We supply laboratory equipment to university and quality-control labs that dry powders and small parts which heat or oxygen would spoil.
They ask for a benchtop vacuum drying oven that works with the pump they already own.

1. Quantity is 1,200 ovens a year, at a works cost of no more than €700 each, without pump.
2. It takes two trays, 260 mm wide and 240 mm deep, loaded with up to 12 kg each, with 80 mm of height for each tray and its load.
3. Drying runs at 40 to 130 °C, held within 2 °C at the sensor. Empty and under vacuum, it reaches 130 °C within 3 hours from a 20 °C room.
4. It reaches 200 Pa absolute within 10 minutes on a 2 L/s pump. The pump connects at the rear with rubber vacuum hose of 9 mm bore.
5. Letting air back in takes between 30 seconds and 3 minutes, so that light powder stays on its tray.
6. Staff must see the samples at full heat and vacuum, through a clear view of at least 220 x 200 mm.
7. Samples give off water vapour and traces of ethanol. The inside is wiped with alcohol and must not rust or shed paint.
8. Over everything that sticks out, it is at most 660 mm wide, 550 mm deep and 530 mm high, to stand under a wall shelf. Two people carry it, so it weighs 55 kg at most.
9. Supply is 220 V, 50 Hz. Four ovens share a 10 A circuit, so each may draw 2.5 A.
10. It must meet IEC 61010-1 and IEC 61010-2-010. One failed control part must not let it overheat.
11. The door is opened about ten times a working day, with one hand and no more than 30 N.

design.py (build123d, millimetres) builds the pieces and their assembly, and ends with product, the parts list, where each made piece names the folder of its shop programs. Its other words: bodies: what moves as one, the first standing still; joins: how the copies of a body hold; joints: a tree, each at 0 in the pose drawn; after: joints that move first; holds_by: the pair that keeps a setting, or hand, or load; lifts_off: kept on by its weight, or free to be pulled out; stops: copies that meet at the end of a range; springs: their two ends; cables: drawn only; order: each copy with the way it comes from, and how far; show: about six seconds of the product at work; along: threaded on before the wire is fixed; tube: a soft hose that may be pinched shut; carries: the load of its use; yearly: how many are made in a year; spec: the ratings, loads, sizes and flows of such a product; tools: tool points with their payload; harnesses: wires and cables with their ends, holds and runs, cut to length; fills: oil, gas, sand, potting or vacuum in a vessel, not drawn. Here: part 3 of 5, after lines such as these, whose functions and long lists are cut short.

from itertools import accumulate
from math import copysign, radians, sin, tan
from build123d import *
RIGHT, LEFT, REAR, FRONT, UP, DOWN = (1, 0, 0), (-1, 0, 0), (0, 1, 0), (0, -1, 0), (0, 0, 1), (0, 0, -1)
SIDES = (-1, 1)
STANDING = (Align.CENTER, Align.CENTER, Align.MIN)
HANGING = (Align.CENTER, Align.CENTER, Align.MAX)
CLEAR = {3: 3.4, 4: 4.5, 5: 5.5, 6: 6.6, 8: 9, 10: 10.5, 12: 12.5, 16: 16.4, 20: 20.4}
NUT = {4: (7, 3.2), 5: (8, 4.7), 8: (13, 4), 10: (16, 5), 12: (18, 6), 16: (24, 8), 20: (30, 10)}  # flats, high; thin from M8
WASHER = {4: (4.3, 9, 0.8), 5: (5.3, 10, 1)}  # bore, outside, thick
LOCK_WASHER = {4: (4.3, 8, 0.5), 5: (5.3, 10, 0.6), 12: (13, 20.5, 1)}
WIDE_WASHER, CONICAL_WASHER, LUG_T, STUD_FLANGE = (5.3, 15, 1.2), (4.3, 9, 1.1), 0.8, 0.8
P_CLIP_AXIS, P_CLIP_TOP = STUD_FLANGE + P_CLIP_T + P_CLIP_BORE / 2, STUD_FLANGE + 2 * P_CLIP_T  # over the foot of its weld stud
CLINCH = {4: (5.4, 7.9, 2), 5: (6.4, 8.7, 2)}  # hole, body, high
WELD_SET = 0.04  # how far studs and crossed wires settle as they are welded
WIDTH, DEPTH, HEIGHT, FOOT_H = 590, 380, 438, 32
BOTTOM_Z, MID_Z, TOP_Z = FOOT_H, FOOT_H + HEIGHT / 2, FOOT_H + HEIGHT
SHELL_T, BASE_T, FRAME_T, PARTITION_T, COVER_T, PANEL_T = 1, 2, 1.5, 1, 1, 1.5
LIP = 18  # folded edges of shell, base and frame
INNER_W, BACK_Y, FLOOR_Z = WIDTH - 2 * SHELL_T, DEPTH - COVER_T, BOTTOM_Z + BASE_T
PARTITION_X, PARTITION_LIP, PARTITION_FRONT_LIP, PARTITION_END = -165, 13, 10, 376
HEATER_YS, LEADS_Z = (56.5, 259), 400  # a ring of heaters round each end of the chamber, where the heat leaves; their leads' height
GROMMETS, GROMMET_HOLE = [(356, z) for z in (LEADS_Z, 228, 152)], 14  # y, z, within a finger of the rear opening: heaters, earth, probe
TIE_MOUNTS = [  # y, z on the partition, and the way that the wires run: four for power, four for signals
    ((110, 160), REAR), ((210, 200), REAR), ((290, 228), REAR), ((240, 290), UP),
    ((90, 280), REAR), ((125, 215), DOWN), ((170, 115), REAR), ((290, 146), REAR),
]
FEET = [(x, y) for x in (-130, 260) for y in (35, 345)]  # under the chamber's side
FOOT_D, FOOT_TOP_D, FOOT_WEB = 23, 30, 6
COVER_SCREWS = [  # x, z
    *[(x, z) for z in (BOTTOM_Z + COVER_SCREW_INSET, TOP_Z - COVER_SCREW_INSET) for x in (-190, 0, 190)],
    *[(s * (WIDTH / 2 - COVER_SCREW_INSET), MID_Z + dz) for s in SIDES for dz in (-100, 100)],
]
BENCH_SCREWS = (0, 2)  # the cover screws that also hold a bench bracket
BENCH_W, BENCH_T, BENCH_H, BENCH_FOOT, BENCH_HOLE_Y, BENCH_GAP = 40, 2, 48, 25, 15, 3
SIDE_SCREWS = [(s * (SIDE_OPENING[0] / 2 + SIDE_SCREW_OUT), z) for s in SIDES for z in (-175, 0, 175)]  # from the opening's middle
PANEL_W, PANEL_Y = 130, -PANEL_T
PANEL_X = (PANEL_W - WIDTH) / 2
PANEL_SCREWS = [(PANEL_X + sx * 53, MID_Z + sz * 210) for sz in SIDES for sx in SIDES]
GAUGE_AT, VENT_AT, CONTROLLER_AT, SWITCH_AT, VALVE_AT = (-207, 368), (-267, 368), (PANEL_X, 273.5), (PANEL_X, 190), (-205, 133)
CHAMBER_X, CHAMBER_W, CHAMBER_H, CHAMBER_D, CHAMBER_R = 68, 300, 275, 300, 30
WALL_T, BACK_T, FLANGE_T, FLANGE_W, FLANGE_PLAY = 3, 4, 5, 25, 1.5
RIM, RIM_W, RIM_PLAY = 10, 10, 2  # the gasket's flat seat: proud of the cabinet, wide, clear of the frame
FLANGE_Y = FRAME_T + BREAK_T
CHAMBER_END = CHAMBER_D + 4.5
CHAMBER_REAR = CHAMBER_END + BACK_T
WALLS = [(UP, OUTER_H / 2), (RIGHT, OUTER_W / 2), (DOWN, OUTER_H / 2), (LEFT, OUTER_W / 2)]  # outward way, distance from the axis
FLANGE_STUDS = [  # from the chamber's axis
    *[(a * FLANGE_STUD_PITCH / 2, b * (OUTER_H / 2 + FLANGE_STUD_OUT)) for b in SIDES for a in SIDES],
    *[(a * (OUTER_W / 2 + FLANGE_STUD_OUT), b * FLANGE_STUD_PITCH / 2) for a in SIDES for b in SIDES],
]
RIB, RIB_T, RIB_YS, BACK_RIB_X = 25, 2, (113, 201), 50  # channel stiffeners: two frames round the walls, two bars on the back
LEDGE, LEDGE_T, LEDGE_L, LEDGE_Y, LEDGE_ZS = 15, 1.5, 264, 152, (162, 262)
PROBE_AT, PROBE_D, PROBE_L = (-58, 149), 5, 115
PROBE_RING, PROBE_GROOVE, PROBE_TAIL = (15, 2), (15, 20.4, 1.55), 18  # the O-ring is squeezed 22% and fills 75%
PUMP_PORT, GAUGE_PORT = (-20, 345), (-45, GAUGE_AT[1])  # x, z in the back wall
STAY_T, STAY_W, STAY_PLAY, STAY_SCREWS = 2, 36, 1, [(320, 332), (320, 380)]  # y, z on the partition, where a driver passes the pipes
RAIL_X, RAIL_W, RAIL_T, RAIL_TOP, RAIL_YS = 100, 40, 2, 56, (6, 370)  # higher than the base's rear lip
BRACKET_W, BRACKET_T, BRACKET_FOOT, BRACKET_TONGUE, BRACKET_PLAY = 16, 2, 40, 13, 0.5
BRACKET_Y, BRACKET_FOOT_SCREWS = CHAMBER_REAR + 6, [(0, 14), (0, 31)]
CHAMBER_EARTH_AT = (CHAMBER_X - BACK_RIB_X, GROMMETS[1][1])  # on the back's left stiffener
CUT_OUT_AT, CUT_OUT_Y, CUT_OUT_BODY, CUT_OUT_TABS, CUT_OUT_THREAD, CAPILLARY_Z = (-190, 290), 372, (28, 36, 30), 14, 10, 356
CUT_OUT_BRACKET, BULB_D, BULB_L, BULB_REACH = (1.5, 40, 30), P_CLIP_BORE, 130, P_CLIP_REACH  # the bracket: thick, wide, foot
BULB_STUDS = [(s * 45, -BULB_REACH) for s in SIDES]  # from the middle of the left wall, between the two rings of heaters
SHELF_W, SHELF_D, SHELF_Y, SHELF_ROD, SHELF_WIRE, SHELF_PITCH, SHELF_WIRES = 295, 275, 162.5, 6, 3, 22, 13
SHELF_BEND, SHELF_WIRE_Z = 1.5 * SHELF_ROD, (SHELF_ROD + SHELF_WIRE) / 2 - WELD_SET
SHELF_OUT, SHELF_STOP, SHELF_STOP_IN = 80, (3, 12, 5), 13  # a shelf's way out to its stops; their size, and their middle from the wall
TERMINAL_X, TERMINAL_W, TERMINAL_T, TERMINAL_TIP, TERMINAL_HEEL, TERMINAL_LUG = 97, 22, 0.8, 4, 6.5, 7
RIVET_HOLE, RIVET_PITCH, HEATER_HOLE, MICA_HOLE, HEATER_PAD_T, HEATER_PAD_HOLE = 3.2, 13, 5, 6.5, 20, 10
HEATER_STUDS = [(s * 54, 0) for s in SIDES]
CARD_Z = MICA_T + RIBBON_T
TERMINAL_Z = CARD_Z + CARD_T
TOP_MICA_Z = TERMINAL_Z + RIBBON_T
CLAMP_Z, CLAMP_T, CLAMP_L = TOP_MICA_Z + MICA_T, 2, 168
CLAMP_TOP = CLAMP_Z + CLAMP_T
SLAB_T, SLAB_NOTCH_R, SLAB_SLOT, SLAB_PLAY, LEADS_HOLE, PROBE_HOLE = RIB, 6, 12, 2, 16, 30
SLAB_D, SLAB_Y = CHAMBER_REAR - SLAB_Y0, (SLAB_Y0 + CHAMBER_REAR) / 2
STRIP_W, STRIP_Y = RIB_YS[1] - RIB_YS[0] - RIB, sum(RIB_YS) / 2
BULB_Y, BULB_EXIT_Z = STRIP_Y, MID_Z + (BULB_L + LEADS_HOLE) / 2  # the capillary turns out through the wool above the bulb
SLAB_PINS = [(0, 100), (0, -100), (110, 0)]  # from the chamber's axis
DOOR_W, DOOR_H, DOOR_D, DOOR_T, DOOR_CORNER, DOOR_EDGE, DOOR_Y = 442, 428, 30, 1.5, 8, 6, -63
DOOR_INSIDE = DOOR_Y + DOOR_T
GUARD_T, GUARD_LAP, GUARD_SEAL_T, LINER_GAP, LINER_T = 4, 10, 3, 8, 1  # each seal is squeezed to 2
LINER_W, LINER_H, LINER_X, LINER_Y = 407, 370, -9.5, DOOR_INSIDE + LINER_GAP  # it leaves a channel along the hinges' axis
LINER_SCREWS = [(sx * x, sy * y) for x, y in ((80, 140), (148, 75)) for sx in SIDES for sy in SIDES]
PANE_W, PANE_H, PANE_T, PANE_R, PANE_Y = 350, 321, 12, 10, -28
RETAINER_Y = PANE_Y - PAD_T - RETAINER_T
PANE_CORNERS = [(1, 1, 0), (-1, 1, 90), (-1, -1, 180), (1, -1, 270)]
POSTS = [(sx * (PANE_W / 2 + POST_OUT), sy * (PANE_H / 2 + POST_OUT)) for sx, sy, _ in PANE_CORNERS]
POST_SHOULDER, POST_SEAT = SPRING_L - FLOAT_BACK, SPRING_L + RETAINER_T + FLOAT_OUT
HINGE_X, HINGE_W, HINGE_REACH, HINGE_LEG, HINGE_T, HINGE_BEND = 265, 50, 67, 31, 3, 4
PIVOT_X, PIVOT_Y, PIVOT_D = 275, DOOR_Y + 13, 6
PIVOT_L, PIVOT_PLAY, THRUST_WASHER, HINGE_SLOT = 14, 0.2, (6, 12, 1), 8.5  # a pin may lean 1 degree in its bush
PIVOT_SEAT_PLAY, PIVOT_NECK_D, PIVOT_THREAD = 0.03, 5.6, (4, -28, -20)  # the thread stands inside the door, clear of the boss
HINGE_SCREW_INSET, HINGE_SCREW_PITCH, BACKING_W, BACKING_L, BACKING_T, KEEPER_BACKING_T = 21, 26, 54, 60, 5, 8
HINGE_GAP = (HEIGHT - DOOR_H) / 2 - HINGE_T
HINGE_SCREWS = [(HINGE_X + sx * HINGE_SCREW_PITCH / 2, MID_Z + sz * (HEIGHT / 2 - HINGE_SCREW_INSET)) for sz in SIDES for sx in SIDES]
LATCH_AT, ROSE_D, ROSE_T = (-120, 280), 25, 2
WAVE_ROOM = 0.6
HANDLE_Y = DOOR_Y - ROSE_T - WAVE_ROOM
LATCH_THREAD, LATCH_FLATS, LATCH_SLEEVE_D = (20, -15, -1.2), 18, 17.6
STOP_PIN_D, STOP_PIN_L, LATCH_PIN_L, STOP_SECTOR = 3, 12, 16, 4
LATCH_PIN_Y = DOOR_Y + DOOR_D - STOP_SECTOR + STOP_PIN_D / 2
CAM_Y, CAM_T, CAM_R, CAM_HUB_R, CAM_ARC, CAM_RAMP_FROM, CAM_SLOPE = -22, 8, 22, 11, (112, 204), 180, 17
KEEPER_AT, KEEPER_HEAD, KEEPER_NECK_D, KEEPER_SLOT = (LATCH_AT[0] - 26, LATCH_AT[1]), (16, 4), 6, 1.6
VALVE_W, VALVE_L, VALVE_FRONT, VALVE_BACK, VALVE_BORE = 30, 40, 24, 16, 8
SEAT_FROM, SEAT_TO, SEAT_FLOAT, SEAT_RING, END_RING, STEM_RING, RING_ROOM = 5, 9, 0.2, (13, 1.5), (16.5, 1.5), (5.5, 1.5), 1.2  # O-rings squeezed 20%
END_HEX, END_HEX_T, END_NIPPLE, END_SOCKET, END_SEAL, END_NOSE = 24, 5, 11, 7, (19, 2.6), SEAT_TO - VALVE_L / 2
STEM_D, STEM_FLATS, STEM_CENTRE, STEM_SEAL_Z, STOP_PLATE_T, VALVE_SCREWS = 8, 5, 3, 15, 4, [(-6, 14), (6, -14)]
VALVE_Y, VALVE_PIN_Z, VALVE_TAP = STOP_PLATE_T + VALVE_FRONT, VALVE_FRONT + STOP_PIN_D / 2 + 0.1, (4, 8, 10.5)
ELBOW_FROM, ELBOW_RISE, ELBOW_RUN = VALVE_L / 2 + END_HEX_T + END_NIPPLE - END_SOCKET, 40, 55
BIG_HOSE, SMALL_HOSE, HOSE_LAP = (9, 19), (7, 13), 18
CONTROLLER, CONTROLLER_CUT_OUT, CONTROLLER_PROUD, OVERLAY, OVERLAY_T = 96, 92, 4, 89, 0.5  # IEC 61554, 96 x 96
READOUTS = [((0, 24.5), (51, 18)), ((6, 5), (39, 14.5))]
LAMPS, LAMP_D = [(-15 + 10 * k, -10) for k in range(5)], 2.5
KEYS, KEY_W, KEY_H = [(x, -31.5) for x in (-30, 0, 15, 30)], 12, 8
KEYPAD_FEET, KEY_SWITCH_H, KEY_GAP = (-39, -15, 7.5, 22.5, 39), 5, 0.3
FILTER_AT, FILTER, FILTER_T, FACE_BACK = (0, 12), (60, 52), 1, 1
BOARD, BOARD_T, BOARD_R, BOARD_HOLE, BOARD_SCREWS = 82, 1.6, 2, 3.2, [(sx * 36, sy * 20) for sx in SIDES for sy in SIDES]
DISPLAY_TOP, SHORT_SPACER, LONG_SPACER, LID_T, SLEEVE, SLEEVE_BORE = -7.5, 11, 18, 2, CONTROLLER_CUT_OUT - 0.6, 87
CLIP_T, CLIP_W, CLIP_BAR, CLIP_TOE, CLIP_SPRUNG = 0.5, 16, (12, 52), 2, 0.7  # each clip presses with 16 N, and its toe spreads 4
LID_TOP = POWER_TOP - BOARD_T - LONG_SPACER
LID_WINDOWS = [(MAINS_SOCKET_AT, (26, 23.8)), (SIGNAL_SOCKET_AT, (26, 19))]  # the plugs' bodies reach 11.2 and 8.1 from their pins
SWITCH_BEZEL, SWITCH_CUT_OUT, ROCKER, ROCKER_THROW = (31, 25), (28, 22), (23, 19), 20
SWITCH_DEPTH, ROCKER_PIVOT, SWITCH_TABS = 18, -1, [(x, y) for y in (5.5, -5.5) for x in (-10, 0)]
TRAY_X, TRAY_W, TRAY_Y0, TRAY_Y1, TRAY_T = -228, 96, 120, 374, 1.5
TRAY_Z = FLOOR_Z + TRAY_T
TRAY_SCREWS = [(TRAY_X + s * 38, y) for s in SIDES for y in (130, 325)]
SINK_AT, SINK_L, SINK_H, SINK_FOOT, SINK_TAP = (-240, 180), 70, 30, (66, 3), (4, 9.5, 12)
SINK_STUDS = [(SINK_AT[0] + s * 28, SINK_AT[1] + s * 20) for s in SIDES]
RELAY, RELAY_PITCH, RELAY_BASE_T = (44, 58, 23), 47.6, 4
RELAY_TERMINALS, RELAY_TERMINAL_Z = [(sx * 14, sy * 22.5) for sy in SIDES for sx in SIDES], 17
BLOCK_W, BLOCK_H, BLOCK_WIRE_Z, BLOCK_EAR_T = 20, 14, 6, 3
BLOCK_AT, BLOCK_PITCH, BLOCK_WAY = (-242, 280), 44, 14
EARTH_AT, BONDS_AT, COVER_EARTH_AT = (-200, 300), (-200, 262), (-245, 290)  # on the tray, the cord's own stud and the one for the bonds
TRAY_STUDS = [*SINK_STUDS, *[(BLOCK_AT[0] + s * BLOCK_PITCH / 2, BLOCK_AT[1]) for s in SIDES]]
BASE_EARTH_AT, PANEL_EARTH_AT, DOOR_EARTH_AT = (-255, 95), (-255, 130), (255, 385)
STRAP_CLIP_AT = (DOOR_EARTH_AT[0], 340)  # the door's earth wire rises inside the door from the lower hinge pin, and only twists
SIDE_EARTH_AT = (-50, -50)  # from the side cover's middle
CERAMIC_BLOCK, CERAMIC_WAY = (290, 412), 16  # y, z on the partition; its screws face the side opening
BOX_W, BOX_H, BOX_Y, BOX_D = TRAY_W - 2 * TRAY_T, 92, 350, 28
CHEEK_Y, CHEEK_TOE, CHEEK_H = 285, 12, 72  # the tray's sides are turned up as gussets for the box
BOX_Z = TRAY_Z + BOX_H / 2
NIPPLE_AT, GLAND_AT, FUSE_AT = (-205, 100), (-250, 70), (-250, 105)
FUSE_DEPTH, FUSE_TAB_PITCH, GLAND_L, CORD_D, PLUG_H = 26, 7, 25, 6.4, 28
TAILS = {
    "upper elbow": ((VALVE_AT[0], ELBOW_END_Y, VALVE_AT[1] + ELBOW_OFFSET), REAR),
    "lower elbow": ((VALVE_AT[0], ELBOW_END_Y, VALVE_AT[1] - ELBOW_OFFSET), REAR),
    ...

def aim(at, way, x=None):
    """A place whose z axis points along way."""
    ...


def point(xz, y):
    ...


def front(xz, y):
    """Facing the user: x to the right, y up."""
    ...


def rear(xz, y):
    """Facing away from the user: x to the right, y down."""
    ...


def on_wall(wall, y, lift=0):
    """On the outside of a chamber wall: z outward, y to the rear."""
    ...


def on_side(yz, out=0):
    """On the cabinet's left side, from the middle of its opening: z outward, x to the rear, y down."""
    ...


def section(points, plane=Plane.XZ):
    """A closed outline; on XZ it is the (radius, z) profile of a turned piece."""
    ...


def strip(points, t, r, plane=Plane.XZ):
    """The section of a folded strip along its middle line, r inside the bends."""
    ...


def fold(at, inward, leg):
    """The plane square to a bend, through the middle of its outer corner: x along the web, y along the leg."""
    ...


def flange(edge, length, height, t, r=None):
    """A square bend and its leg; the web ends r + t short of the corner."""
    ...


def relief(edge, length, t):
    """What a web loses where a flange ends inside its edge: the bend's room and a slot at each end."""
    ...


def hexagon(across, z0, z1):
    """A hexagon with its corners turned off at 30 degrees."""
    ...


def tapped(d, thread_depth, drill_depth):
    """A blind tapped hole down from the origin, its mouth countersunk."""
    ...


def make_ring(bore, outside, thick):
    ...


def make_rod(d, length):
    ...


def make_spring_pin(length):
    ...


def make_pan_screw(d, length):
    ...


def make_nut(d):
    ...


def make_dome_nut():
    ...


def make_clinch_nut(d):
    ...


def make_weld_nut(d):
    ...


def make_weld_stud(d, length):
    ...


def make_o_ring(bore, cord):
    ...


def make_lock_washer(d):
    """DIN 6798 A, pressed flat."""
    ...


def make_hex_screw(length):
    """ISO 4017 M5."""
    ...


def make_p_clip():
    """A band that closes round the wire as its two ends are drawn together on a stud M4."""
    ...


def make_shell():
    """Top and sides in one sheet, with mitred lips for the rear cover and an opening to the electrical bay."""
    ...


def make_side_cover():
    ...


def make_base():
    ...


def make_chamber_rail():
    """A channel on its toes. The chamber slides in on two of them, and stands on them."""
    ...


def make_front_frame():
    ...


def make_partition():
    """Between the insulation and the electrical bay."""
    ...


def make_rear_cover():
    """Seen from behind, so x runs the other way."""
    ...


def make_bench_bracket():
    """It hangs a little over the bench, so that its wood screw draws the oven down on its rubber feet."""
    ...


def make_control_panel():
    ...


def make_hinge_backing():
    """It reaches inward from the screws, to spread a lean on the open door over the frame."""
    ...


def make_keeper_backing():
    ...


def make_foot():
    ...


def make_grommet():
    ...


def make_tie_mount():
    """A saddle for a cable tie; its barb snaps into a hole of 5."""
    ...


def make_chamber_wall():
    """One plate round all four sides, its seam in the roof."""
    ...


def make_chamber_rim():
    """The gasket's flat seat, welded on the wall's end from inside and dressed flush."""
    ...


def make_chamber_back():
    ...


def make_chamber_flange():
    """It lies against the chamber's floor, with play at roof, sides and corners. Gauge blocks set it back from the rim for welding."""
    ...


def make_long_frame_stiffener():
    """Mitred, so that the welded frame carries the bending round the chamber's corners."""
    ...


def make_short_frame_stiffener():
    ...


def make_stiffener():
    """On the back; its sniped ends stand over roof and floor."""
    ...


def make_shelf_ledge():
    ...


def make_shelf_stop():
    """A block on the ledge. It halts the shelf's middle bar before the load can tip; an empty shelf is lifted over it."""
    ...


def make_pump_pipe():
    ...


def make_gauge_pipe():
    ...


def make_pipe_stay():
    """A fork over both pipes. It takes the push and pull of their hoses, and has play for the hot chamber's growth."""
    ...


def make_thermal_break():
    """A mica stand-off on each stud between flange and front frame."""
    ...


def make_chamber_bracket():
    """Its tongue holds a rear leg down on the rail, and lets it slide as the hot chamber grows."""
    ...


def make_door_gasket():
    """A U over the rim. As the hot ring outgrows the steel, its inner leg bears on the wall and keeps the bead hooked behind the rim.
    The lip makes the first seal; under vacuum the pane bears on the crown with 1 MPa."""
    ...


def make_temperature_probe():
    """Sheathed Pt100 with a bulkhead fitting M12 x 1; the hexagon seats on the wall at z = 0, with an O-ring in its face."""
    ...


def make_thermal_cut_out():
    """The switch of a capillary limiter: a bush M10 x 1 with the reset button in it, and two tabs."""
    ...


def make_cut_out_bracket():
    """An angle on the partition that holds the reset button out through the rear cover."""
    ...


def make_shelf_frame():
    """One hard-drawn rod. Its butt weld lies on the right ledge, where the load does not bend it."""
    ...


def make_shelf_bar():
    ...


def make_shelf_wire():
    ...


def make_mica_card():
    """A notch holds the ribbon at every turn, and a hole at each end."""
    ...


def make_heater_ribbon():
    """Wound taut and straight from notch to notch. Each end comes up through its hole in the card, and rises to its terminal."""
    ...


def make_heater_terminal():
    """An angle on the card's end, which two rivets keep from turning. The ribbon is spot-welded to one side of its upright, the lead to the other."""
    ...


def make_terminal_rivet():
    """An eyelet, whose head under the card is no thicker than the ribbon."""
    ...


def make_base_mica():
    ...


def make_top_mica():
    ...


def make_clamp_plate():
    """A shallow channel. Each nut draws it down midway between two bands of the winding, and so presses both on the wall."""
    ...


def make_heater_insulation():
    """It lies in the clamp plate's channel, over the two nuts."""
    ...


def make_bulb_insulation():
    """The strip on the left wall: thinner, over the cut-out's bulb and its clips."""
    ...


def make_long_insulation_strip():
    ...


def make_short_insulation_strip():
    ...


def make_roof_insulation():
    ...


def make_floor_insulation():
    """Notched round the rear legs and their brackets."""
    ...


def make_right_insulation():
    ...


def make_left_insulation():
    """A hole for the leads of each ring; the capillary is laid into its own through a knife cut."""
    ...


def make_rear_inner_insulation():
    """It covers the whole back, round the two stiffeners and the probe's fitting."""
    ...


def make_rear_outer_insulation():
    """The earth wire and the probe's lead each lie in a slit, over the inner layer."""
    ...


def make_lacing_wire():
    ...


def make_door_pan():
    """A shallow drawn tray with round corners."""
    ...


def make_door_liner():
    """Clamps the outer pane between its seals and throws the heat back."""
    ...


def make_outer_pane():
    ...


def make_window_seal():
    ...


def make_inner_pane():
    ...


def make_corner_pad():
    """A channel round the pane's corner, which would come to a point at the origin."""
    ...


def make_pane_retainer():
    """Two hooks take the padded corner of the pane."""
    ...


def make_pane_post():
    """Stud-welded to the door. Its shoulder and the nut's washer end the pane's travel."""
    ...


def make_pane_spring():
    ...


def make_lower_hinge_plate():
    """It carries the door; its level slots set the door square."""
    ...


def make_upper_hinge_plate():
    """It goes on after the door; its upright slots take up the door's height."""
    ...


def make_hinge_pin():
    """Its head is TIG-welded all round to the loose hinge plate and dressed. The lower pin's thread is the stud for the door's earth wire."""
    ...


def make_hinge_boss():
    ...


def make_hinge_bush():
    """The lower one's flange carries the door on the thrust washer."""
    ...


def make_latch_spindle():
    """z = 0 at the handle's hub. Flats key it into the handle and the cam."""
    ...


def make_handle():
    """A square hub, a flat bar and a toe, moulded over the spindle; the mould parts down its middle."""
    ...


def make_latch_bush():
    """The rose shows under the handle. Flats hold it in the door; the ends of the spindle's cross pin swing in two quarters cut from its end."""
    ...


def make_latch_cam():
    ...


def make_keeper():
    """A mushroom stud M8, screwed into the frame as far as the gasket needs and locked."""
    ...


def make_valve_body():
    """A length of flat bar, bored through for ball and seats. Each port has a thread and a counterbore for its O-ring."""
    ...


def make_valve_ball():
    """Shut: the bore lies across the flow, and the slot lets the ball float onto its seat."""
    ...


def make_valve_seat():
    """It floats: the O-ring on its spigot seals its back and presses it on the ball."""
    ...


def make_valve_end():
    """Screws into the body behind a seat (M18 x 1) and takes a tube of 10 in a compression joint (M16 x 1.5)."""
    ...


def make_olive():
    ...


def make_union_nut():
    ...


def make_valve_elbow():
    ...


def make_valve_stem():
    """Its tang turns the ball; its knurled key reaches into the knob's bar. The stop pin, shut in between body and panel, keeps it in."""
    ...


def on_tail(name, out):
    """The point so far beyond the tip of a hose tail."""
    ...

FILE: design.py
# ---------------------------------------------------------------- controller


def make_controller_housing():
    seat, deep = CONTROLLER_PROUD - OVERLAY_T, -LID_TOP - 0.2
    with BuildPart() as housing:
        with BuildSketch():
            RectangleRounded(CONTROLLER, CONTROLLER, 1.5)
        extrude(amount=CONTROLLER_PROUD, taper=3)
        with BuildSketch():
            RectangleRounded(SLEEVE, SLEEVE, 3.5)
        extrude(amount=-deep, taper=0.6)
        with BuildSketch(Plane.XY.offset(-deep)):
            RectangleRounded(SLEEVE_BORE, SLEEVE_BORE, 1.5)
        extrude(amount=deep + FACE_BACK, taper=0.6, mode=Mode.SUBTRACT)
        with Locations(*[(x, y, DISPLAY_TOP) for x, y in BOARD_SCREWS]):
            Cone(3.8, 4, FACE_BACK - DISPLAY_TOP, align=STANDING)
            Cylinder(2, 8, align=STANDING, mode=Mode.SUBTRACT)
        fillet(housing.edges().filter_by_position(Axis.Z, FACE_BACK - 0.1, FACE_BACK + 0.1), 0.6)
        with BuildSketch():  # a groove cores the bezel from behind
            RectangleRounded(SLEEVE + 2, SLEEVE + 2, 1.5)
            RectangleRounded(SLEEVE, SLEEVE, 3.5, mode=Mode.SUBTRACT)
        extrude(amount=CONTROLLER_PROUD / 2, mode=Mode.SUBTRACT)
        fillet(housing.edges(Select.LAST).group_by(Axis.Z)[-1], 0.4)
        with Locations((0, 0, seat)):
            Box(OVERLAY + 0.4, OVERLAY + 0.4, OVERLAY_T, align=STANDING, mode=Mode.SUBTRACT)
            with Locations(FILTER_AT):
                Box(FILTER[0] + 0.4, FILTER[1] + 0.4, FILTER_T, align=HANGING, mode=Mode.SUBTRACT)
        for floor in housing.faces().filter_by(Plane.XY).sort_by(Axis.Z)[-3:-1]:
            fillet(floor.outer_wire().edges(), 0.2)
        extrude(face_openings(), amount=CONTROLLER_PROUD, mode=Mode.SUBTRACT)
    return housing.part


def face_openings():
    """Two readouts, five lamps and four keys."""
    with BuildSketch() as openings:
        for at, size in READOUTS:
            with Locations(at):
                RectangleRounded(*size, 0.5)
        with Locations(*LAMPS):
            Circle(LAMP_D / 2)
        with Locations(*KEYS):
            RectangleRounded(KEY_W + 0.6, KEY_H + 0.6, 1.8)
    return openings.sketch


def make_controller_overlay():
    with BuildPart() as overlay:
        Box(OVERLAY, OVERLAY, OVERLAY_T, align=STANDING)
        extrude(face_openings(), amount=OVERLAY_T, mode=Mode.SUBTRACT)
    return overlay.part


def make_display_filter():
    with BuildPart() as pane:
        Box(*FILTER, FILTER_T, align=STANDING)
    return pane.part


def make_keypad():
    """A web that stands on the display board, with a key and a plunger over each switch."""
    row, web = KEYS[0][1], FACE_BACK - 1
    with BuildPart() as pad:
        with Locations((0, row, web)):
            Box(80, KEY_H + 4, 1, align=STANDING)
            with Locations(*[(x, 0) for x in KEYPAD_FEET]):
                Box(2, KEY_H + 4, web - DISPLAY_TOP, align=HANGING)
        with BuildSketch(Plane.XY.offset(FACE_BACK)):
            with Locations(*KEYS):
                RectangleRounded(KEY_W, KEY_H, 1.5)
        extrude(amount=CONTROLLER_PROUD + 0.5 - FACE_BACK)
        with Locations(*[(x, y, web) for x, y in KEYS]):
            Cylinder(2, web - DISPLAY_TOP - KEY_SWITCH_H - KEY_GAP, align=HANGING)
    return pad.part


def make_board():
    with BuildPart() as board:
        with BuildSketch():
            RectangleRounded(BOARD, BOARD, BOARD_R)
            with Locations(*BOARD_SCREWS):
                Circle(BOARD_HOLE / 2, mode=Mode.SUBTRACT)
        extrude(amount=BOARD_T)
    return board.part


def make_display_board():
    """Processor, readouts with their driver, lamps, key switches and sounder."""
    return make_board()


def make_power_board():
    """5 V module, alarm relay, Pt100 converter and the two sockets."""
    return make_board()


def make_board_header():
    with BuildPart() as header:
        Box(2.5, 20.3, SHORT_SPACER, align=HANGING)
    return header.part


def make_spacer(length):
    """Hexagon spacer M3, male and female."""
    with BuildPart() as spacer:
        add(hexagon(5, 0, length))
        Cylinder(1.5, 6, align=HANGING)
        with Locations((0, 0, length)):
            Hole(1.5, 7)
    return spacer.part


def make_controller_back():
    """A vented lid with a window for each plug, and a rim that enters the housing."""
    rim = SLEEVE_BORE - 0.4
    with BuildPart() as lid:
        with BuildSketch(Plane.XY.offset(LID_T)):
            RectangleRounded(SLEEVE - 0.8, SLEEVE - 0.8, 3)
        extrude(amount=-LID_T, taper=2)
        with BuildSketch(Plane.XY.offset(LID_T)):
            RectangleRounded(rim, rim, 2.5)
        extrude(amount=2, taper=2)
        fillet(lid.faces().filter_by(Plane.XY).sort_by(Axis.Z)[1].inner_wires()[0].edges(), 0.5)
        with BuildSketch(Plane.XY.offset(LID_T + 2)):
            RectangleRounded(rim - 2.8, rim - 2.8, 1.1)
        extrude(amount=-2, taper=2, mode=Mode.SUBTRACT)
        fillet(lid.faces().sort_by_distance((0, 0, LID_T))[0].edges(), 0.6)
        with BuildSketch():
            for at, size in LID_WINDOWS:
                with Locations(at):
                    RectangleRounded(*size, 1.5)
            with GridLocations(7, 0, 7, 1):
                SlotOverall(26, 2.5, rotation=90)
        extrude(amount=LID_T, taper=3, mode=Mode.SUBTRACT)
        with Locations(*BOARD_SCREWS):
            Hole(CLEAR[3] / 2)
    return lid.part


def make_controller_clip():
    """A leaf spring under the back's screws: its splayed toe presses on the panel and draws the bezel tight."""
    t, tip = CLIP_T, CLIP_SPRUNG - PANEL_T - CLIP_T / 2 * sin(radians(45))
    root, side, foot = BOARD_SCREWS[-1][0], CONTROLLER_CUT_OUT / 2 + 1, LID_TOP - LID_T - t / 2
    with BuildPart() as clip:
        with BuildSketch(Plane.XY.offset(foot)):
            with Locations((root, 0)):
                RectangleRounded(*CLIP_BAR, 2)
        extrude(amount=t / 2, both=True)
        extrude(strip([(root, foot), (side + t, foot), (side + t, tip - CLIP_TOE), (side + t + CLIP_TOE, tip)], t, 4 * t), amount=CLIP_W / 2, both=True)
        with Locations(*BOARD_SCREWS[2:]):
            Hole(CLEAR[3] / 2)
    return clip.part


# ---------------------------------------------------------------- electrics


def make_switch_body():
    half = SWITCH_CUT_OUT[0] / 2 - 0.1
    with BuildPart() as body:
        with BuildSketch():
            RectangleRounded(*SWITCH_BEZEL, 1.5)
        extrude(amount=2, taper=15)
        Box(2 * half, SWITCH_CUT_OUT[1] - 0.2, SWITCH_DEPTH, align=HANGING)
        for s in SIDES:
            extrude(section([(s * half, -PANEL_T), (s * (half + 0.6), -PANEL_T), (s * half, -8)]), amount=4, both=True)
        with Locations((0, 0, -5.7)):
            Box(ROCKER[0] + 2, ROCKER[1] + 0.4, 8, align=STANDING, mode=Mode.SUBTRACT)
        with Locations(aim((0, 0, ROCKER_PIVOT), REAR)):
            Hole(1.05, SWITCH_CUT_OUT[1] / 2)
        with Locations(*[(x, y, -SWITCH_DEPTH) for x, y in SWITCH_TABS]):
            Box(0.8, 6.3, 9, align=HANGING)
    return body.part


def make_switch_rocker():
    half = ROCKER[0] / 2
    with BuildPart() as rocker:
        with BuildSketch(Plane.XZ):
            with BuildLine():
                Polyline((-half, 5.5), (-10, -3), (10, -3), (half, 5.5))
                ThreePointArc((half, 5.5), (0, 4), (-half, 5.5))
            make_face()
        extrude(amount=ROCKER[1] / 2, both=True)
        with Locations(Plane.XZ):
            Cylinder(1, ROCKER[1] + 2.6)
    return rocker.part


def make_electrics_tray():
    """Its two cheeks are spot-welded to the service box's sides, and take the push and pull of the pump's hose to the rear screws."""
    t, length, toe, top = TRAY_T, TRAY_Y1 - CHEEK_Y, CHEEK_Y - TRAY_Y0, BOX_Y - TRAY_Y0
    with BuildPart() as tray:
        with BuildSketch():
            RectangleRounded(TRAY_W, TRAY_Y1 - TRAY_Y0, 3, align=(Align.CENTER, Align.MIN))
            for places, d in ((TRAY_SCREWS, CLINCH[4][0]), ([*TRAY_STUDS, EARTH_AT, BONDS_AT], 4)):
                with Locations(*[(x - TRAY_X, y - TRAY_Y0) for x, y in places]):
                    Circle(d / 2, mode=Mode.SUBTRACT)
        extrude(amount=t)
        for s in SIDES:
            edge = fold((s * TRAY_W / 2, toe + length / 2, 0), (-s, 0, 0), UP)
            add(relief(edge, length, t), mode=Mode.SUBTRACT)
            add(flange(edge, length, CHEEK_H, t))
        extrude(section([(toe, CHEEK_TOE), (top, CHEEK_H), (toe, CHEEK_H)], Plane.YZ), amount=TRAY_W, both=True, mode=Mode.SUBTRACT)
    return tray.part


def make_service_box():
    """The recess that holds nipple, fuse and cord, so that the rear cover comes off with only its earth lead. Above the base's lip it reaches to 1 from the cover."""
    t = TRAY_T
    with BuildPart() as box:
        with BuildSketch():
            Rectangle(BOX_W - 4 * t, BOX_H - 4 * t)
            for (x, z), d in ((NIPPLE_AT, CLEAR[12]), (FUSE_AT, CLEAR[12]), (GLAND_AT, CLEAR[16])):
                with Locations((x - TRAY_X, BOX_Z - z)):
                    Circle(d / 2, mode=Mode.SUBTRACT)
        extrude(amount=t)
        for s in SIDES:
            add(flange(fold((s * BOX_W / 2, 0, 0), (-s, 0, 0), UP), BOX_H - 4 * t - 1, BOX_D, t))
            add(flange(fold((0, s * BOX_H / 2, 0), (0, -s, 0), UP), BOX_W - 4 * t - 1, BOX_D, t))
        with Locations((0, BOX_Z - BOTTOM_Z - LIP - 1, TRAY_Y1 - BOX_Y)):
            Box(TRAY_W, LIP, BOX_D, align=(Align.CENTER, Align.MIN, Align.MIN), mode=Mode.SUBTRACT)
    return box.part


def make_heat_sink():
    with BuildPart() as sink:  # extruded
        with BuildSketch(Plane.XZ) as profile:
            for z, size in ((0, SINK_FOOT), (0, (8, SINK_H)), (9.5, (RELAY[0], 2)), (17.5, (RELAY[0], 2)), (SINK_H - 4, (RELAY[0], 4))):
                with Locations((0, z)):
                    Rectangle(*size, align=(Align.CENTER, Align.MIN))
            fillet(profile.vertices(), 0.8)
        extrude(amount=SINK_L / 2, both=True)
        with Locations(*[(x - SINK_AT[0], y - SINK_AT[1]) for x, y in SINK_STUDS]):
            Hole(CLEAR[4] / 2)
        with Locations((0, 0, SINK_H)), GridLocations(0, RELAY_PITCH, 1, 2):
            add(tapped(*SINK_TAP), mode=Mode.SUBTRACT)
    return sink.part


def make_solid_state_relay():
    w, length, high = RELAY
    with BuildPart() as relay:
        Box(*RELAY, align=STANDING)
        with Locations((0, 0, RELAY_BASE_T)), GridLocations(0, length, 1, 2):
            Box(11, 22, high, align=STANDING, mode=Mode.SUBTRACT)
        with GridLocations(0, RELAY_PITCH, 1, 2):
            Hole(CLEAR[4] / 2)
        with Locations((0, 0, RELAY_TERMINAL_Z)):
            with GridLocations(w, length, 2, 2):
                Box(28, 26, high, align=STANDING, mode=Mode.SUBTRACT)
            with Locations(*RELAY_TERMINALS):
                add(make_pan_screw(4, 4))
    return relay.part


def make_terminal_block(ways, pitch, ears):
    """A strip of screw terminals along x; the wires enter along y. It is fixed by two ears, or by a hole in the middle."""
    with BuildPart() as block:
        Box(ways * pitch, BLOCK_W, BLOCK_H, align=STANDING)
        if ears:
            Box(ears + 10, 10, BLOCK_EAR_T, align=STANDING)
        with GridLocations(ears, 0, 2 if ears else 1, 1):
            Hole(CLEAR[4] / 2)
        with Locations((0, 0, BLOCK_H)), GridLocations(pitch, BLOCK_W / 2, ways, 2):
            Hole(2.2, 4)
        with Locations(*[aim((0, s * BLOCK_W / 2, BLOCK_WIRE_Z), REAR) for s in SIDES]), GridLocations(pitch, 0, ways, 1):
            Hole(2, 7)
    return block.part


def make_fuse_holder():
    with BuildPart() as holder:
        revolve(section([(0, 12), (6, 12), (6.5, 4), (8, 4), (8, 0), (6, 0), (6, -10), (5, -10), (5, -FUSE_DEPTH), (0, -FUSE_DEPTH)]), Axis.Z)
        with Locations((0, 0, 12)):
            Box(1.2, 9, 2, align=HANGING, mode=Mode.SUBTRACT)
        with Locations((0, 0, -FUSE_DEPTH)), GridLocations(FUSE_TAB_PITCH, 0, 2, 1):
            Box(0.5, 4.8, 7, align=HANGING)
    return holder.part


def make_cord_gland():
    with BuildPart() as gland:
        revolve(section([(0, -8), (8, -8), (8, 0), (7.6, 0), (7.6, 5.5), (10.6, 5.5), (10.6, 19), (7.6, GLAND_L), (0, GLAND_L)]), Axis.Z)
        add(hexagon(19, 0, 3.5))
        Hole(CORD_D / 2)
    return gland.part


def make_mains_plug():
    """Moulded three-pin plug, lying on its side; the cord leaves at the origin."""
    with BuildPart() as plug:
        with BuildSketch(Plane.XY.offset(14)):
            RectangleRounded(22, 16, 6)
        with BuildSketch(Plane.XY.offset(36)):
            RectangleRounded(32, PLUG_H, 9)
        loft()
        with BuildSketch(Plane.XY.offset(36)):
            RectangleRounded(32, PLUG_H, 9)
        extrude(amount=6)
        Cone(4.5, 6, 14, align=STANDING)
        with Locations((0, 0, 42)), PolarLocations(8, 3, 90):
            Box(6.4, 1.5, 18, align=STANDING)
    return plug.part


# ---------------------------------------------------------------- assembly

AXIS, FLIP = (CHAMBER_X, MID_Z), Rot(180, 0, 0)
PARTITION = aim((PARTITION_X, 0, 0), RIGHT)
HEATERS = [on_wall(wall, y) for y in HEATER_YS for wall in WALLS]
HEATER_ENDS = [heater * Rot(0, 0, turn) * Pos(TERMINAL_X, 0, 0) for heater in HEATERS for turn in (180, 0)]
HEATER_STUD_PLACES = [heater * Pos(x, y) for heater in HEATERS for x, y in HEATER_STUDS]
RAILS = [Pos(CHAMBER_X + s * RAIL_X, RAIL_YS[0], FLOOR_Z) for s in SIDES]
BRACKETS = [Pos(CHAMBER_X + s * RAIL_X, BRACKET_Y, RAIL_TOP) for s in SIDES]
BRACKET_FEET = [bracket * Pos(x, y) for bracket in BRACKETS for x, y in BRACKET_FOOT_SCREWS]
STAY_SEATS, SIDE_SEATS = [PARTITION * Pos(y, z) for y, z in STAY_SCREWS], [on_side(at) for at in SIDE_SCREWS]
CUT_OUT = rear(CUT_OUT_AT, CUT_OUT_Y - CUT_OUT_BRACKET[0])
BULB_SEAT = on_wall(WALLS[-1], BULB_Y)  # here the wall follows the chamber, and stays under 180 C at the top temperature on any mains
BULB, BULB_STUD_PLACES = BULB_SEAT * aim((-BULB_L / 2, 0, P_CLIP_AXIS), RIGHT), [BULB_SEAT * Pos(x, y) for x, y in BULB_STUDS]
OUTER_SLABS = [on_wall(wall, SLAB_Y, SLAB_T) * Pos(SLAB_T / 2, 0) for wall in WALLS]  # each laps one corner
SLAB_PIN_PLACES = [rear(AXIS, CHAMBER_REAR) * Pos(x, -z) for x, z in SLAB_PINS]
SHELVES = [Pos(CHAMBER_X, SHELF_Y, z + SHELF_ROD / 2) for z in LEDGE_ZS]
SHELF_STOP_Y = SHELF_Y - SHELF_OUT - (SHELF_ROD + SHELF_STOP[1]) / 2
SHELF_STOP_PLACES = [Pos(CHAMBER_X + s * (CHAMBER_W / 2 - SHELF_STOP_IN), SHELF_STOP_Y, z) for z in LEDGE_ZS for s in SIDES]
SHELF_WIRE_PLACES = [aim(((k - (SHELF_WIRES - 1) / 2) * SHELF_PITCH, -SHELF_D / 2, SHELF_WIRE_Z), REAR) for k in range(SHELF_WIRES)]
PANE_CORNER_PLACES = [rear(AXIS, PANE_Y) * Pos(sx * PANE_W / 2, sy * PANE_H / 2) * Rot(0, 0, turn) for sx, sy, turn in PANE_CORNERS]
POST_PLACES = [rear(AXIS, DOOR_INSIDE) * Pos(x, y) for x, y in POSTS]
DOOR_PIVOTS = [aim((PIVOT_X, PIVOT_Y, MID_Z + s * DOOR_H / 2), (0, 0, -s)) for s in SIDES]
PIN_HEADS = [pivot * FLIP * Pos(0, 0, HINGE_GAP + HINGE_T) for pivot in DOOR_PIVOTS]
HINGE_SEATS, CAM_SCREW_SEAT = [front(at, -HINGE_T - WASHER[5][2]) for at in HINGE_SCREWS], rear(LATCH_AT, CAM_Y + CAM_T + WIDE_WASHER[2])
FLANGE_SEATS = [front(AXIS, 0) * Pos(x, y) for x, y in FLANGE_STUDS]
VALVE_SCREW_SEATS = [front(VALVE_AT, PANEL_Y) * Pos(x, y) for x, y in VALVE_SCREWS]
VALVE, GAUGE, VENT = front(VALVE_AT, VALVE_Y), front(GAUGE_AT, PANEL_Y), front(VENT_AT, PANEL_Y)
VALVE_PORTS = [aim(point(VALVE_AT, VALVE_Y), way, REAR) for way in (UP, DOWN)]
VALVE_MOUTH = VALVE_L / 2 + END_HEX_T + END_NIPPLE
DISPLAY, SWITCH = front(CONTROLLER_AT, PANEL_Y), front(SWITCH_AT, PANEL_Y)
RELAY_PLACE, BLOCK_PLACE = Pos(*SINK_AT, TRAY_Z + SINK_H), Pos(*BLOCK_AT, TRAY_Z)
CERAMIC_PLACE = PARTITION * Pos(CERAMIC_BLOCK) * FLIP * Rot(0, 0, 90)
FUSE = rear(FUSE_AT, BOX_Y + TRAY_T)
PIVOT_STUD = Pos(PIVOT_X, PIVOT_Y, BOTTOM_Z - PIVOT_THREAD[2])
PIVOT_LUG = PIVOT_STUD * Pos(0, 0, WASHER[4][2]) * Rot(0, 0, 180)
EARTH_POINTS = [
    Pos(*EARTH_AT, TRAY_Z), Pos(*BASE_EARTH_AT, FLOOR_Z), rear(CHAMBER_EARTH_AT, CHAMBER_REAR + RIB + STUD_FLANGE), rear(PANEL_EARTH_AT, STUD_FLANGE),
    rear(DOOR_EARTH_AT, LINER_Y + LINER_T + STUD_FLANGE), Pos(*BONDS_AT, TRAY_Z), front(COVER_EARTH_AT, BACK_Y - STUD_FLANGE),
    on_side(SIDE_EARTH_AT, -STUD_FLANGE) * FLIP,
]
OVER_LUGS = [stud * Pos(0, 0, NUT[4][1] + lugs * LUG_T) for stud, lugs in zip(EARTH_POINTS, (1, 2, 1, 1, 1, 2, 1, 1))]
STRAP_STUD = rear(STRAP_CLIP_AT, LINER_Y + LINER_T)
CLAMP_PLACES = [aim(on_tail(name, -HOSE_LAP / 2), REAR if way[1] else way, UP) for name, (_, way) in TAILS.items()]  # the screws face the side opening

def placed(piece, places, lift=0):
    """One copy at each place, lifted along the place's own z axis."""
    return [place * Pos(0, 0, lift) * piece for place in places]


def behind_board(z):
    return [DISPLAY * Pos(x, y, z) * FLIP for x, y in BOARD_SCREWS]


if __name__ == "__main__":
    assembly = Compound(children=[
        Pos(0, 0, BOTTOM_Z) * make_base(),  # Base-1
        Pos(0, 0, BOTTOM_Z) * make_shell(),  # Shell-1
        front((0, MID_Z), 0) * make_front_frame(),  # Front frame-1
        PARTITION * make_partition(),  # Partition-1
        *placed(make_chamber_rail(), RAILS),  # Chamber rail
        on_side((0, 0)) * make_side_cover(),  # Side cover-1
        *placed(make_clinch_nut(4), [seat * FLIP for seat in SIDE_SEATS], SHELL_T),  # Side cover nut
        *placed(make_pan_screw(4, 8), SIDE_SEATS, COVER_T),  # Side cover screw
        *placed(make_hinge_backing(), [front((HINGE_X, HINGE_SCREWS[0][1]), FRAME_T + BACKING_T), rear((HINGE_X, HINGE_SCREWS[-1][1]), FRAME_T)]),  # Hinge backing
        rear(KEEPER_AT, FRAME_T) * make_keeper_backing(),  # Keeper backing-1
        *placed(make_weld_nut(6), [rear(at, FRAME_T) for at in PANEL_SCREWS]),  # Panel nut
        *placed(make_weld_nut(5), [Pos(x, y, FLOOR_Z) for x, y in FEET]),  # Foot nut
        *placed(make_foot(), [Pos(x, y) for x, y in FEET]),  # Foot
        *placed(make_ring(*WASHER[5]), [Pos(x, y, FOOT_H - FOOT_WEB) * FLIP for x, y in FEET]),  # Foot washer
        *placed(make_pan_screw(5, 16), [Pos(x, y, FOOT_H - FOOT_WEB) * FLIP for x, y in FEET], WASHER[5][2]),  # Foot screw
        aim((0, BACK_Y, MID_Z), REAR, LEFT) * make_rear_cover(),  # Rear cover-1
        *placed(make_clinch_nut(4), [front(at, BACK_Y - (BASE_T if k < 3 else SHELL_T)) for k, at in enumerate(COVER_SCREWS)]),  # Cover nut
        *placed(make_bench_bracket(), [Pos(COVER_SCREWS[k][0], DEPTH, BENCH_GAP) for k in BENCH_SCREWS]),  # Bench bracket
        *placed(make_pan_screw(4, 8), [rear(at, DEPTH + (BENCH_T if k in BENCH_SCREWS else 0)) for k, at in enumerate(COVER_SCREWS)]),  # Cover screw
        *placed(make_grommet(), [PARTITION * Pos(y, z) for y, z in GROMMETS]),  # Grommet
        *placed(make_tie_mount(), [aim((PARTITION_X, *at), LEFT, way) for at, way in TIE_MOUNTS]),  # Tie mount
        front((PANEL_X, MID_Z), 0) * make_control_panel(),  # Control panel-1
        *placed(make_pan_screw(6, 12), [front(at, PANEL_Y) for at in PANEL_SCREWS]),  # Panel screw

        front(AXIS, CHAMBER_END) * make_chamber_wall(),  # Chamber wall-1
        front(AXIS, WALL_T - RIM) * make_chamber_rim(),  # Chamber rim-1
        front(AXIS, CHAMBER_REAR) * make_chamber_back(),  # Chamber back-1
        front(AXIS, FLANGE_Y + FLANGE_T) * make_chamber_flange(),  # Chamber flange-1
        *placed(make_long_frame_stiffener(), [on_wall(wall, y) for wall in WALLS[::2] for y in RIB_YS]),  # Long frame stiffener
        *placed(make_short_frame_stiffener(), [on_wall(wall, y) for wall in WALLS[1::2] for y in RIB_YS]),  # Short frame stiffener
        *placed(make_stiffener(), [aim((CHAMBER_X + s * BACK_RIB_X, CHAMBER_REAR, MID_Z), REAR, UP) for s in SIDES]),  # Stiffener
        *placed(make_shelf_ledge(), [aim((CHAMBER_X + s * CHAMBER_W / 2, LEDGE_Y, z), UP, (-s, 0, 0)) for z in LEDGE_ZS for s in SIDES]),  # Shelf ledge
        *placed(make_shelf_stop(), SHELF_STOP_PLACES),  # Shelf stop
        Pos(point(PUMP_PORT, CHAMBER_END)) * make_pump_pipe(),  # Pump pipe-1
        Pos(point(GAUGE_PORT, CHAMBER_END)) * make_gauge_pipe(),  # Gauge pipe-1
        PARTITION * Pos(0, 0, -STAY_T) * make_pipe_stay(),  # Pipe stay-1
        *placed(make_clinch_nut(4), STAY_SEATS, PARTITION_T),  # Stay nut
        *placed(make_pan_screw(4, 8), [seat * FLIP for seat in STAY_SEATS], STAY_T),  # Stay screw
        *placed(make_weld_stud(5, 16), FLANGE_SEATS, -FLANGE_Y - WELD_SET),  # Flange stud
        *placed(make_thermal_break(), FLANGE_SEATS, -FLANGE_Y),  # Thermal break
        *placed(make_ring(*WASHER[5]), FLANGE_SEATS),  # Flange washer
        *placed(make_lock_washer(5), FLANGE_SEATS, WASHER[5][2]),  # Flange lock washer
        *placed(make_nut(5), FLANGE_SEATS, WASHER[5][2] + LOCK_WASHER[5][2]),  # Flange nut
        *placed(make_chamber_bracket(), BRACKETS),  # Chamber bracket
        *placed(make_clinch_nut(5), [foot * FLIP for foot in BRACKET_FEET], RAIL_T),  # Bracket nut
        *placed(make_pan_screw(5, 10), BRACKET_FEET, BRACKET_T),  # Bracket screw
        front(AXIS, 0) * make_door_gasket(),  # Door gasket-1
        front(PROBE_AT, CHAMBER_REAR) * make_temperature_probe(),  # Temperature probe-1
        rear(PROBE_AT, CHAMBER_REAR + PROBE_GROOVE[2] / 2) * make_o_ring(*PROBE_RING),  # Probe seal-1
        front(PROBE_AT, CHAMBER_END) * make_lock_washer(12),  # Probe washer-1
        front(PROBE_AT, CHAMBER_END - LOCK_WASHER[12][2]) * make_nut(12),  # Probe nut-1
        rear(CUT_OUT_AT, CUT_OUT_Y) * make_cut_out_bracket(),  # Cut-out bracket-1
        CUT_OUT * make_thermal_cut_out(),  # Thermal cut-out-1
        rear(CUT_OUT_AT, CUT_OUT_Y) * make_nut(CUT_OUT_THREAD),  # Cut-out nut-1
        BULB * make_rod(BULB_D, BULB_L),  # Cut-out bulb-1
        *placed(make_weld_stud(4, 8), BULB_STUD_PLACES, -WELD_SET),  # Bulb stud
        *placed(make_p_clip(), [stud * Rot(0, 0, 90) for stud in BULB_STUD_PLACES], STUD_FLANGE),  # Bulb clip
        *placed(make_lock_washer(4), BULB_STUD_PLACES, P_CLIP_TOP),  # Bulb lock washer
        *placed(make_nut(4), BULB_STUD_PLACES, P_CLIP_TOP + LOCK_WASHER[4][2]),  # Bulb nut

        *placed(make_weld_stud(4, 12), HEATER_STUD_PLACES, -WELD_SET),  # Heater stud
        *placed(make_base_mica(), HEATERS),  # Base mica
        *placed(make_mica_card(), HEATERS, CARD_Z),  # Mica card
        *placed(make_heater_ribbon(), HEATERS, CARD_Z),  # Heater ribbon
        *placed(make_top_mica(), HEATERS, TOP_MICA_Z),  # Top mica
        *placed(make_clamp_plate(), HEATERS, CLAMP_Z),  # Clamp plate
        *placed(make_heater_terminal(), HEATER_ENDS, TERMINAL_Z),  # Heater terminal
        *placed(make_terminal_rivet(), [end * Pos(0, s * RIVET_PITCH / 2) for end in HEATER_ENDS for s in SIDES], CARD_Z),  # Terminal rivet
        *placed(make_ring(*CONICAL_WASHER), HEATER_STUD_PLACES, CLAMP_TOP),  # Clamp plate washer
        *placed(make_nut(4), HEATER_STUD_PLACES, CLAMP_TOP + CONICAL_WASHER[2]),  # Clamp plate nut
        *placed(make_heater_insulation(), HEATERS, CLAMP_TOP),  # Heater insulation
        BULB_SEAT * Pos(0, 0, SLAB_T - HEATER_PAD_T) * make_bulb_insulation(),  # Bulb insulation-1
        *placed(make_long_insulation_strip(), [on_wall(wall, STRIP_Y) for wall in WALLS[::2]]),  # Long insulation strip
        on_wall(WALLS[1], STRIP_Y) * make_short_insulation_strip(),  # Short insulation strip-1
        OUTER_SLABS[0] * make_roof_insulation(),  # Roof insulation-1
        OUTER_SLABS[1] * make_right_insulation(),  # Right insulation-1
        OUTER_SLABS[2] * make_floor_insulation(),  # Floor insulation-1
        OUTER_SLABS[3] * make_left_insulation(),  # Left insulation-1
        *placed(make_lacing_wire(), [front(AXIS, y) for y in RIB_YS]),  # Lacing wire
        front(AXIS, CHAMBER_REAR + SLAB_T) * make_rear_inner_insulation(),  # Rear inner insulation-1
        front(AXIS, CHAMBER_REAR + 2 * SLAB_T) * make_rear_outer_insulation(),  # Rear outer insulation-1
        *placed(make_rod(3, 2 * SLAB_T + 6), SLAB_PIN_PLACES, -WELD_SET),  # Insulation pin
        *placed(make_ring(2.96, 30, 0.5), SLAB_PIN_PLACES, 2 * SLAB_T),  # Insulation washer

        *placed(make_shelf_frame(), SHELVES),  # Shelf frame
        *placed(make_shelf_bar(), [shelf * aim((SHELF_ROD - SHELF_W / 2, 0, 0), RIGHT) for shelf in SHELVES]),  # Shelf bar
        *placed(make_shelf_wire(), [shelf * wire for shelf in SHELVES for wire in SHELF_WIRE_PLACES]),  # Shelf wire

        rear(AXIS, DOOR_Y) * make_door_pan(),  # Door pan-1
        *placed(make_window_seal(), [rear(AXIS, DOOR_INSIDE), rear(AXIS, LINER_Y - GUARD_SEAL_T)]),  # Window seal
        rear(AXIS, DOOR_INSIDE + (LINER_GAP - GUARD_T) / 2) * make_outer_pane(),  # Outer pane-1
        rear(AXIS, LINER_Y) * make_door_liner(),  # Door liner-1
        *placed(make_ring(4, 8, LINER_GAP), [rear(AXIS, DOOR_INSIDE) * Pos(x, y) for x, y in LINER_SCREWS]),  # Liner standoff
        *placed(make_pan_screw(4, 6), [rear(AXIS, LINER_Y + LINER_T) * Pos(x, y) for x, y in LINER_SCREWS]),  # Liner screw
        rear(AXIS, PANE_Y) * make_inner_pane(),  # Inner pane-1
        *placed(make_corner_pad(), PANE_CORNER_PLACES),  # Corner pad
        *placed(make_pane_retainer(), PANE_CORNER_PLACES, RETAINER_Y - PANE_Y),  # Pane retainer
        *placed(make_pane_post(), POST_PLACES),  # Pane post
        *placed(make_pane_spring(), POST_PLACES),  # Pane spring
        *placed(make_ring(*WASHER[4]), POST_PLACES, POST_SEAT),  # Post washer
        *placed(make_lock_washer(4), POST_PLACES, POST_SEAT + WASHER[4][2]),  # Post lock washer
        *placed(make_dome_nut(), POST_PLACES, POST_SEAT + WASHER[4][2] + LOCK_WASHER[4][2]),  # Post nut
        *placed(make_hinge_boss(), DOOR_PIVOTS, DOOR_T),  # Hinge boss
        *placed(make_hinge_bush(), DOOR_PIVOTS),  # Hinge bush
        Pos(HINGE_X, 0, BOTTOM_Z) * make_lower_hinge_plate(),  # Lower hinge plate-1
        Pos(HINGE_X, 0, TOP_Z) * make_upper_hinge_plate(),  # Upper hinge plate-1
        *placed(make_hinge_pin(), PIN_HEADS),  # Hinge pin
        DOOR_PIVOTS[0] * Pos(0, 0, -HINGE_GAP) * make_ring(*THRUST_WASHER),  # Thrust washer-1
        *placed(make_ring(*WASHER[5]), HINGE_SEATS, -WASHER[5][2]),  # Hinge washer
        *placed(make_lock_washer(5), HINGE_SEATS),  # Hinge lock washer
        *placed(make_hex_screw(12), HINGE_SEATS, LOCK_WASHER[5][2]),  # Hinge screw
        front(LATCH_AT, DOOR_Y) * make_latch_bush(),  # Latch bush-1
        rear(LATCH_AT, DOOR_INSIDE) * make_nut(LATCH_THREAD[0]),  # Latch nut-1
        front(LATCH_AT, DOOR_Y - ROSE_T) * make_ring(10.5, 18, WAVE_ROOM),  # Wave washer-1
        front(LATCH_AT, HANDLE_Y) * make_handle(),  # Handle-1
        front(LATCH_AT, HANDLE_Y) * make_latch_spindle(),  # Latch spindle-1
        front(LATCH_AT, LATCH_PIN_Y) * aim((0, LATCH_PIN_L / 2, 0), FRONT) * make_spring_pin(LATCH_PIN_L),  # Latch pin-1
        front(LATCH_AT, CAM_Y + CAM_T) * make_latch_cam(),  # Latch cam-1
        rear(LATCH_AT, CAM_Y + CAM_T) * make_ring(*WIDE_WASHER),  # Cam washer-1
        CAM_SCREW_SEAT * make_lock_washer(5),  # Cam lock washer-1
        CAM_SCREW_SEAT * Pos(0, 0, LOCK_WASHER[5][2]) * make_pan_screw(5, 8),  # Cam screw-1
        front(KEEPER_AT, 0) * make_keeper(),  # Keeper-1
        front(KEEPER_AT, 0) * make_nut(8),  # Keeper nut-1

        VALVE * make_valve_body(),  # Valve body-1
        VALVE * make_valve_ball(),  # Valve ball-1
        *placed(make_valve_seat(), VALVE_PORTS),  # Valve seat
        *placed(make_valve_end(), VALVE_PORTS, VALVE_L / 2),  # Valve end
        *placed(make_o_ring(*SEAT_RING), VALVE_PORTS, SEAT_TO - RING_ROOM / 2),  # Seat O-ring
        *placed(make_o_ring(*END_RING), VALVE_PORTS, (VALVE_L - END_SEAL[1]) / 2),  # End O-ring
        *placed(make_olive(), VALVE_PORTS, VALVE_MOUTH),  # Olive
        *placed(make_union_nut(), VALVE_PORTS, VALVE_MOUTH),  # Union nut
        *placed(make_valve_elbow(), VALVE_PORTS, ELBOW_FROM),  # Valve elbow
        VALVE * make_valve_stem(),  # Valve stem-1
        VALVE * aim((0, STOP_PIN_L / 4, VALVE_PIN_Z), FRONT) * make_spring_pin(STOP_PIN_L),  # Stop pin-1
        VALVE * Pos(0, 0, STEM_SEAL_Z) * make_o_ring(*STEM_RING),  # Stem O-ring-1
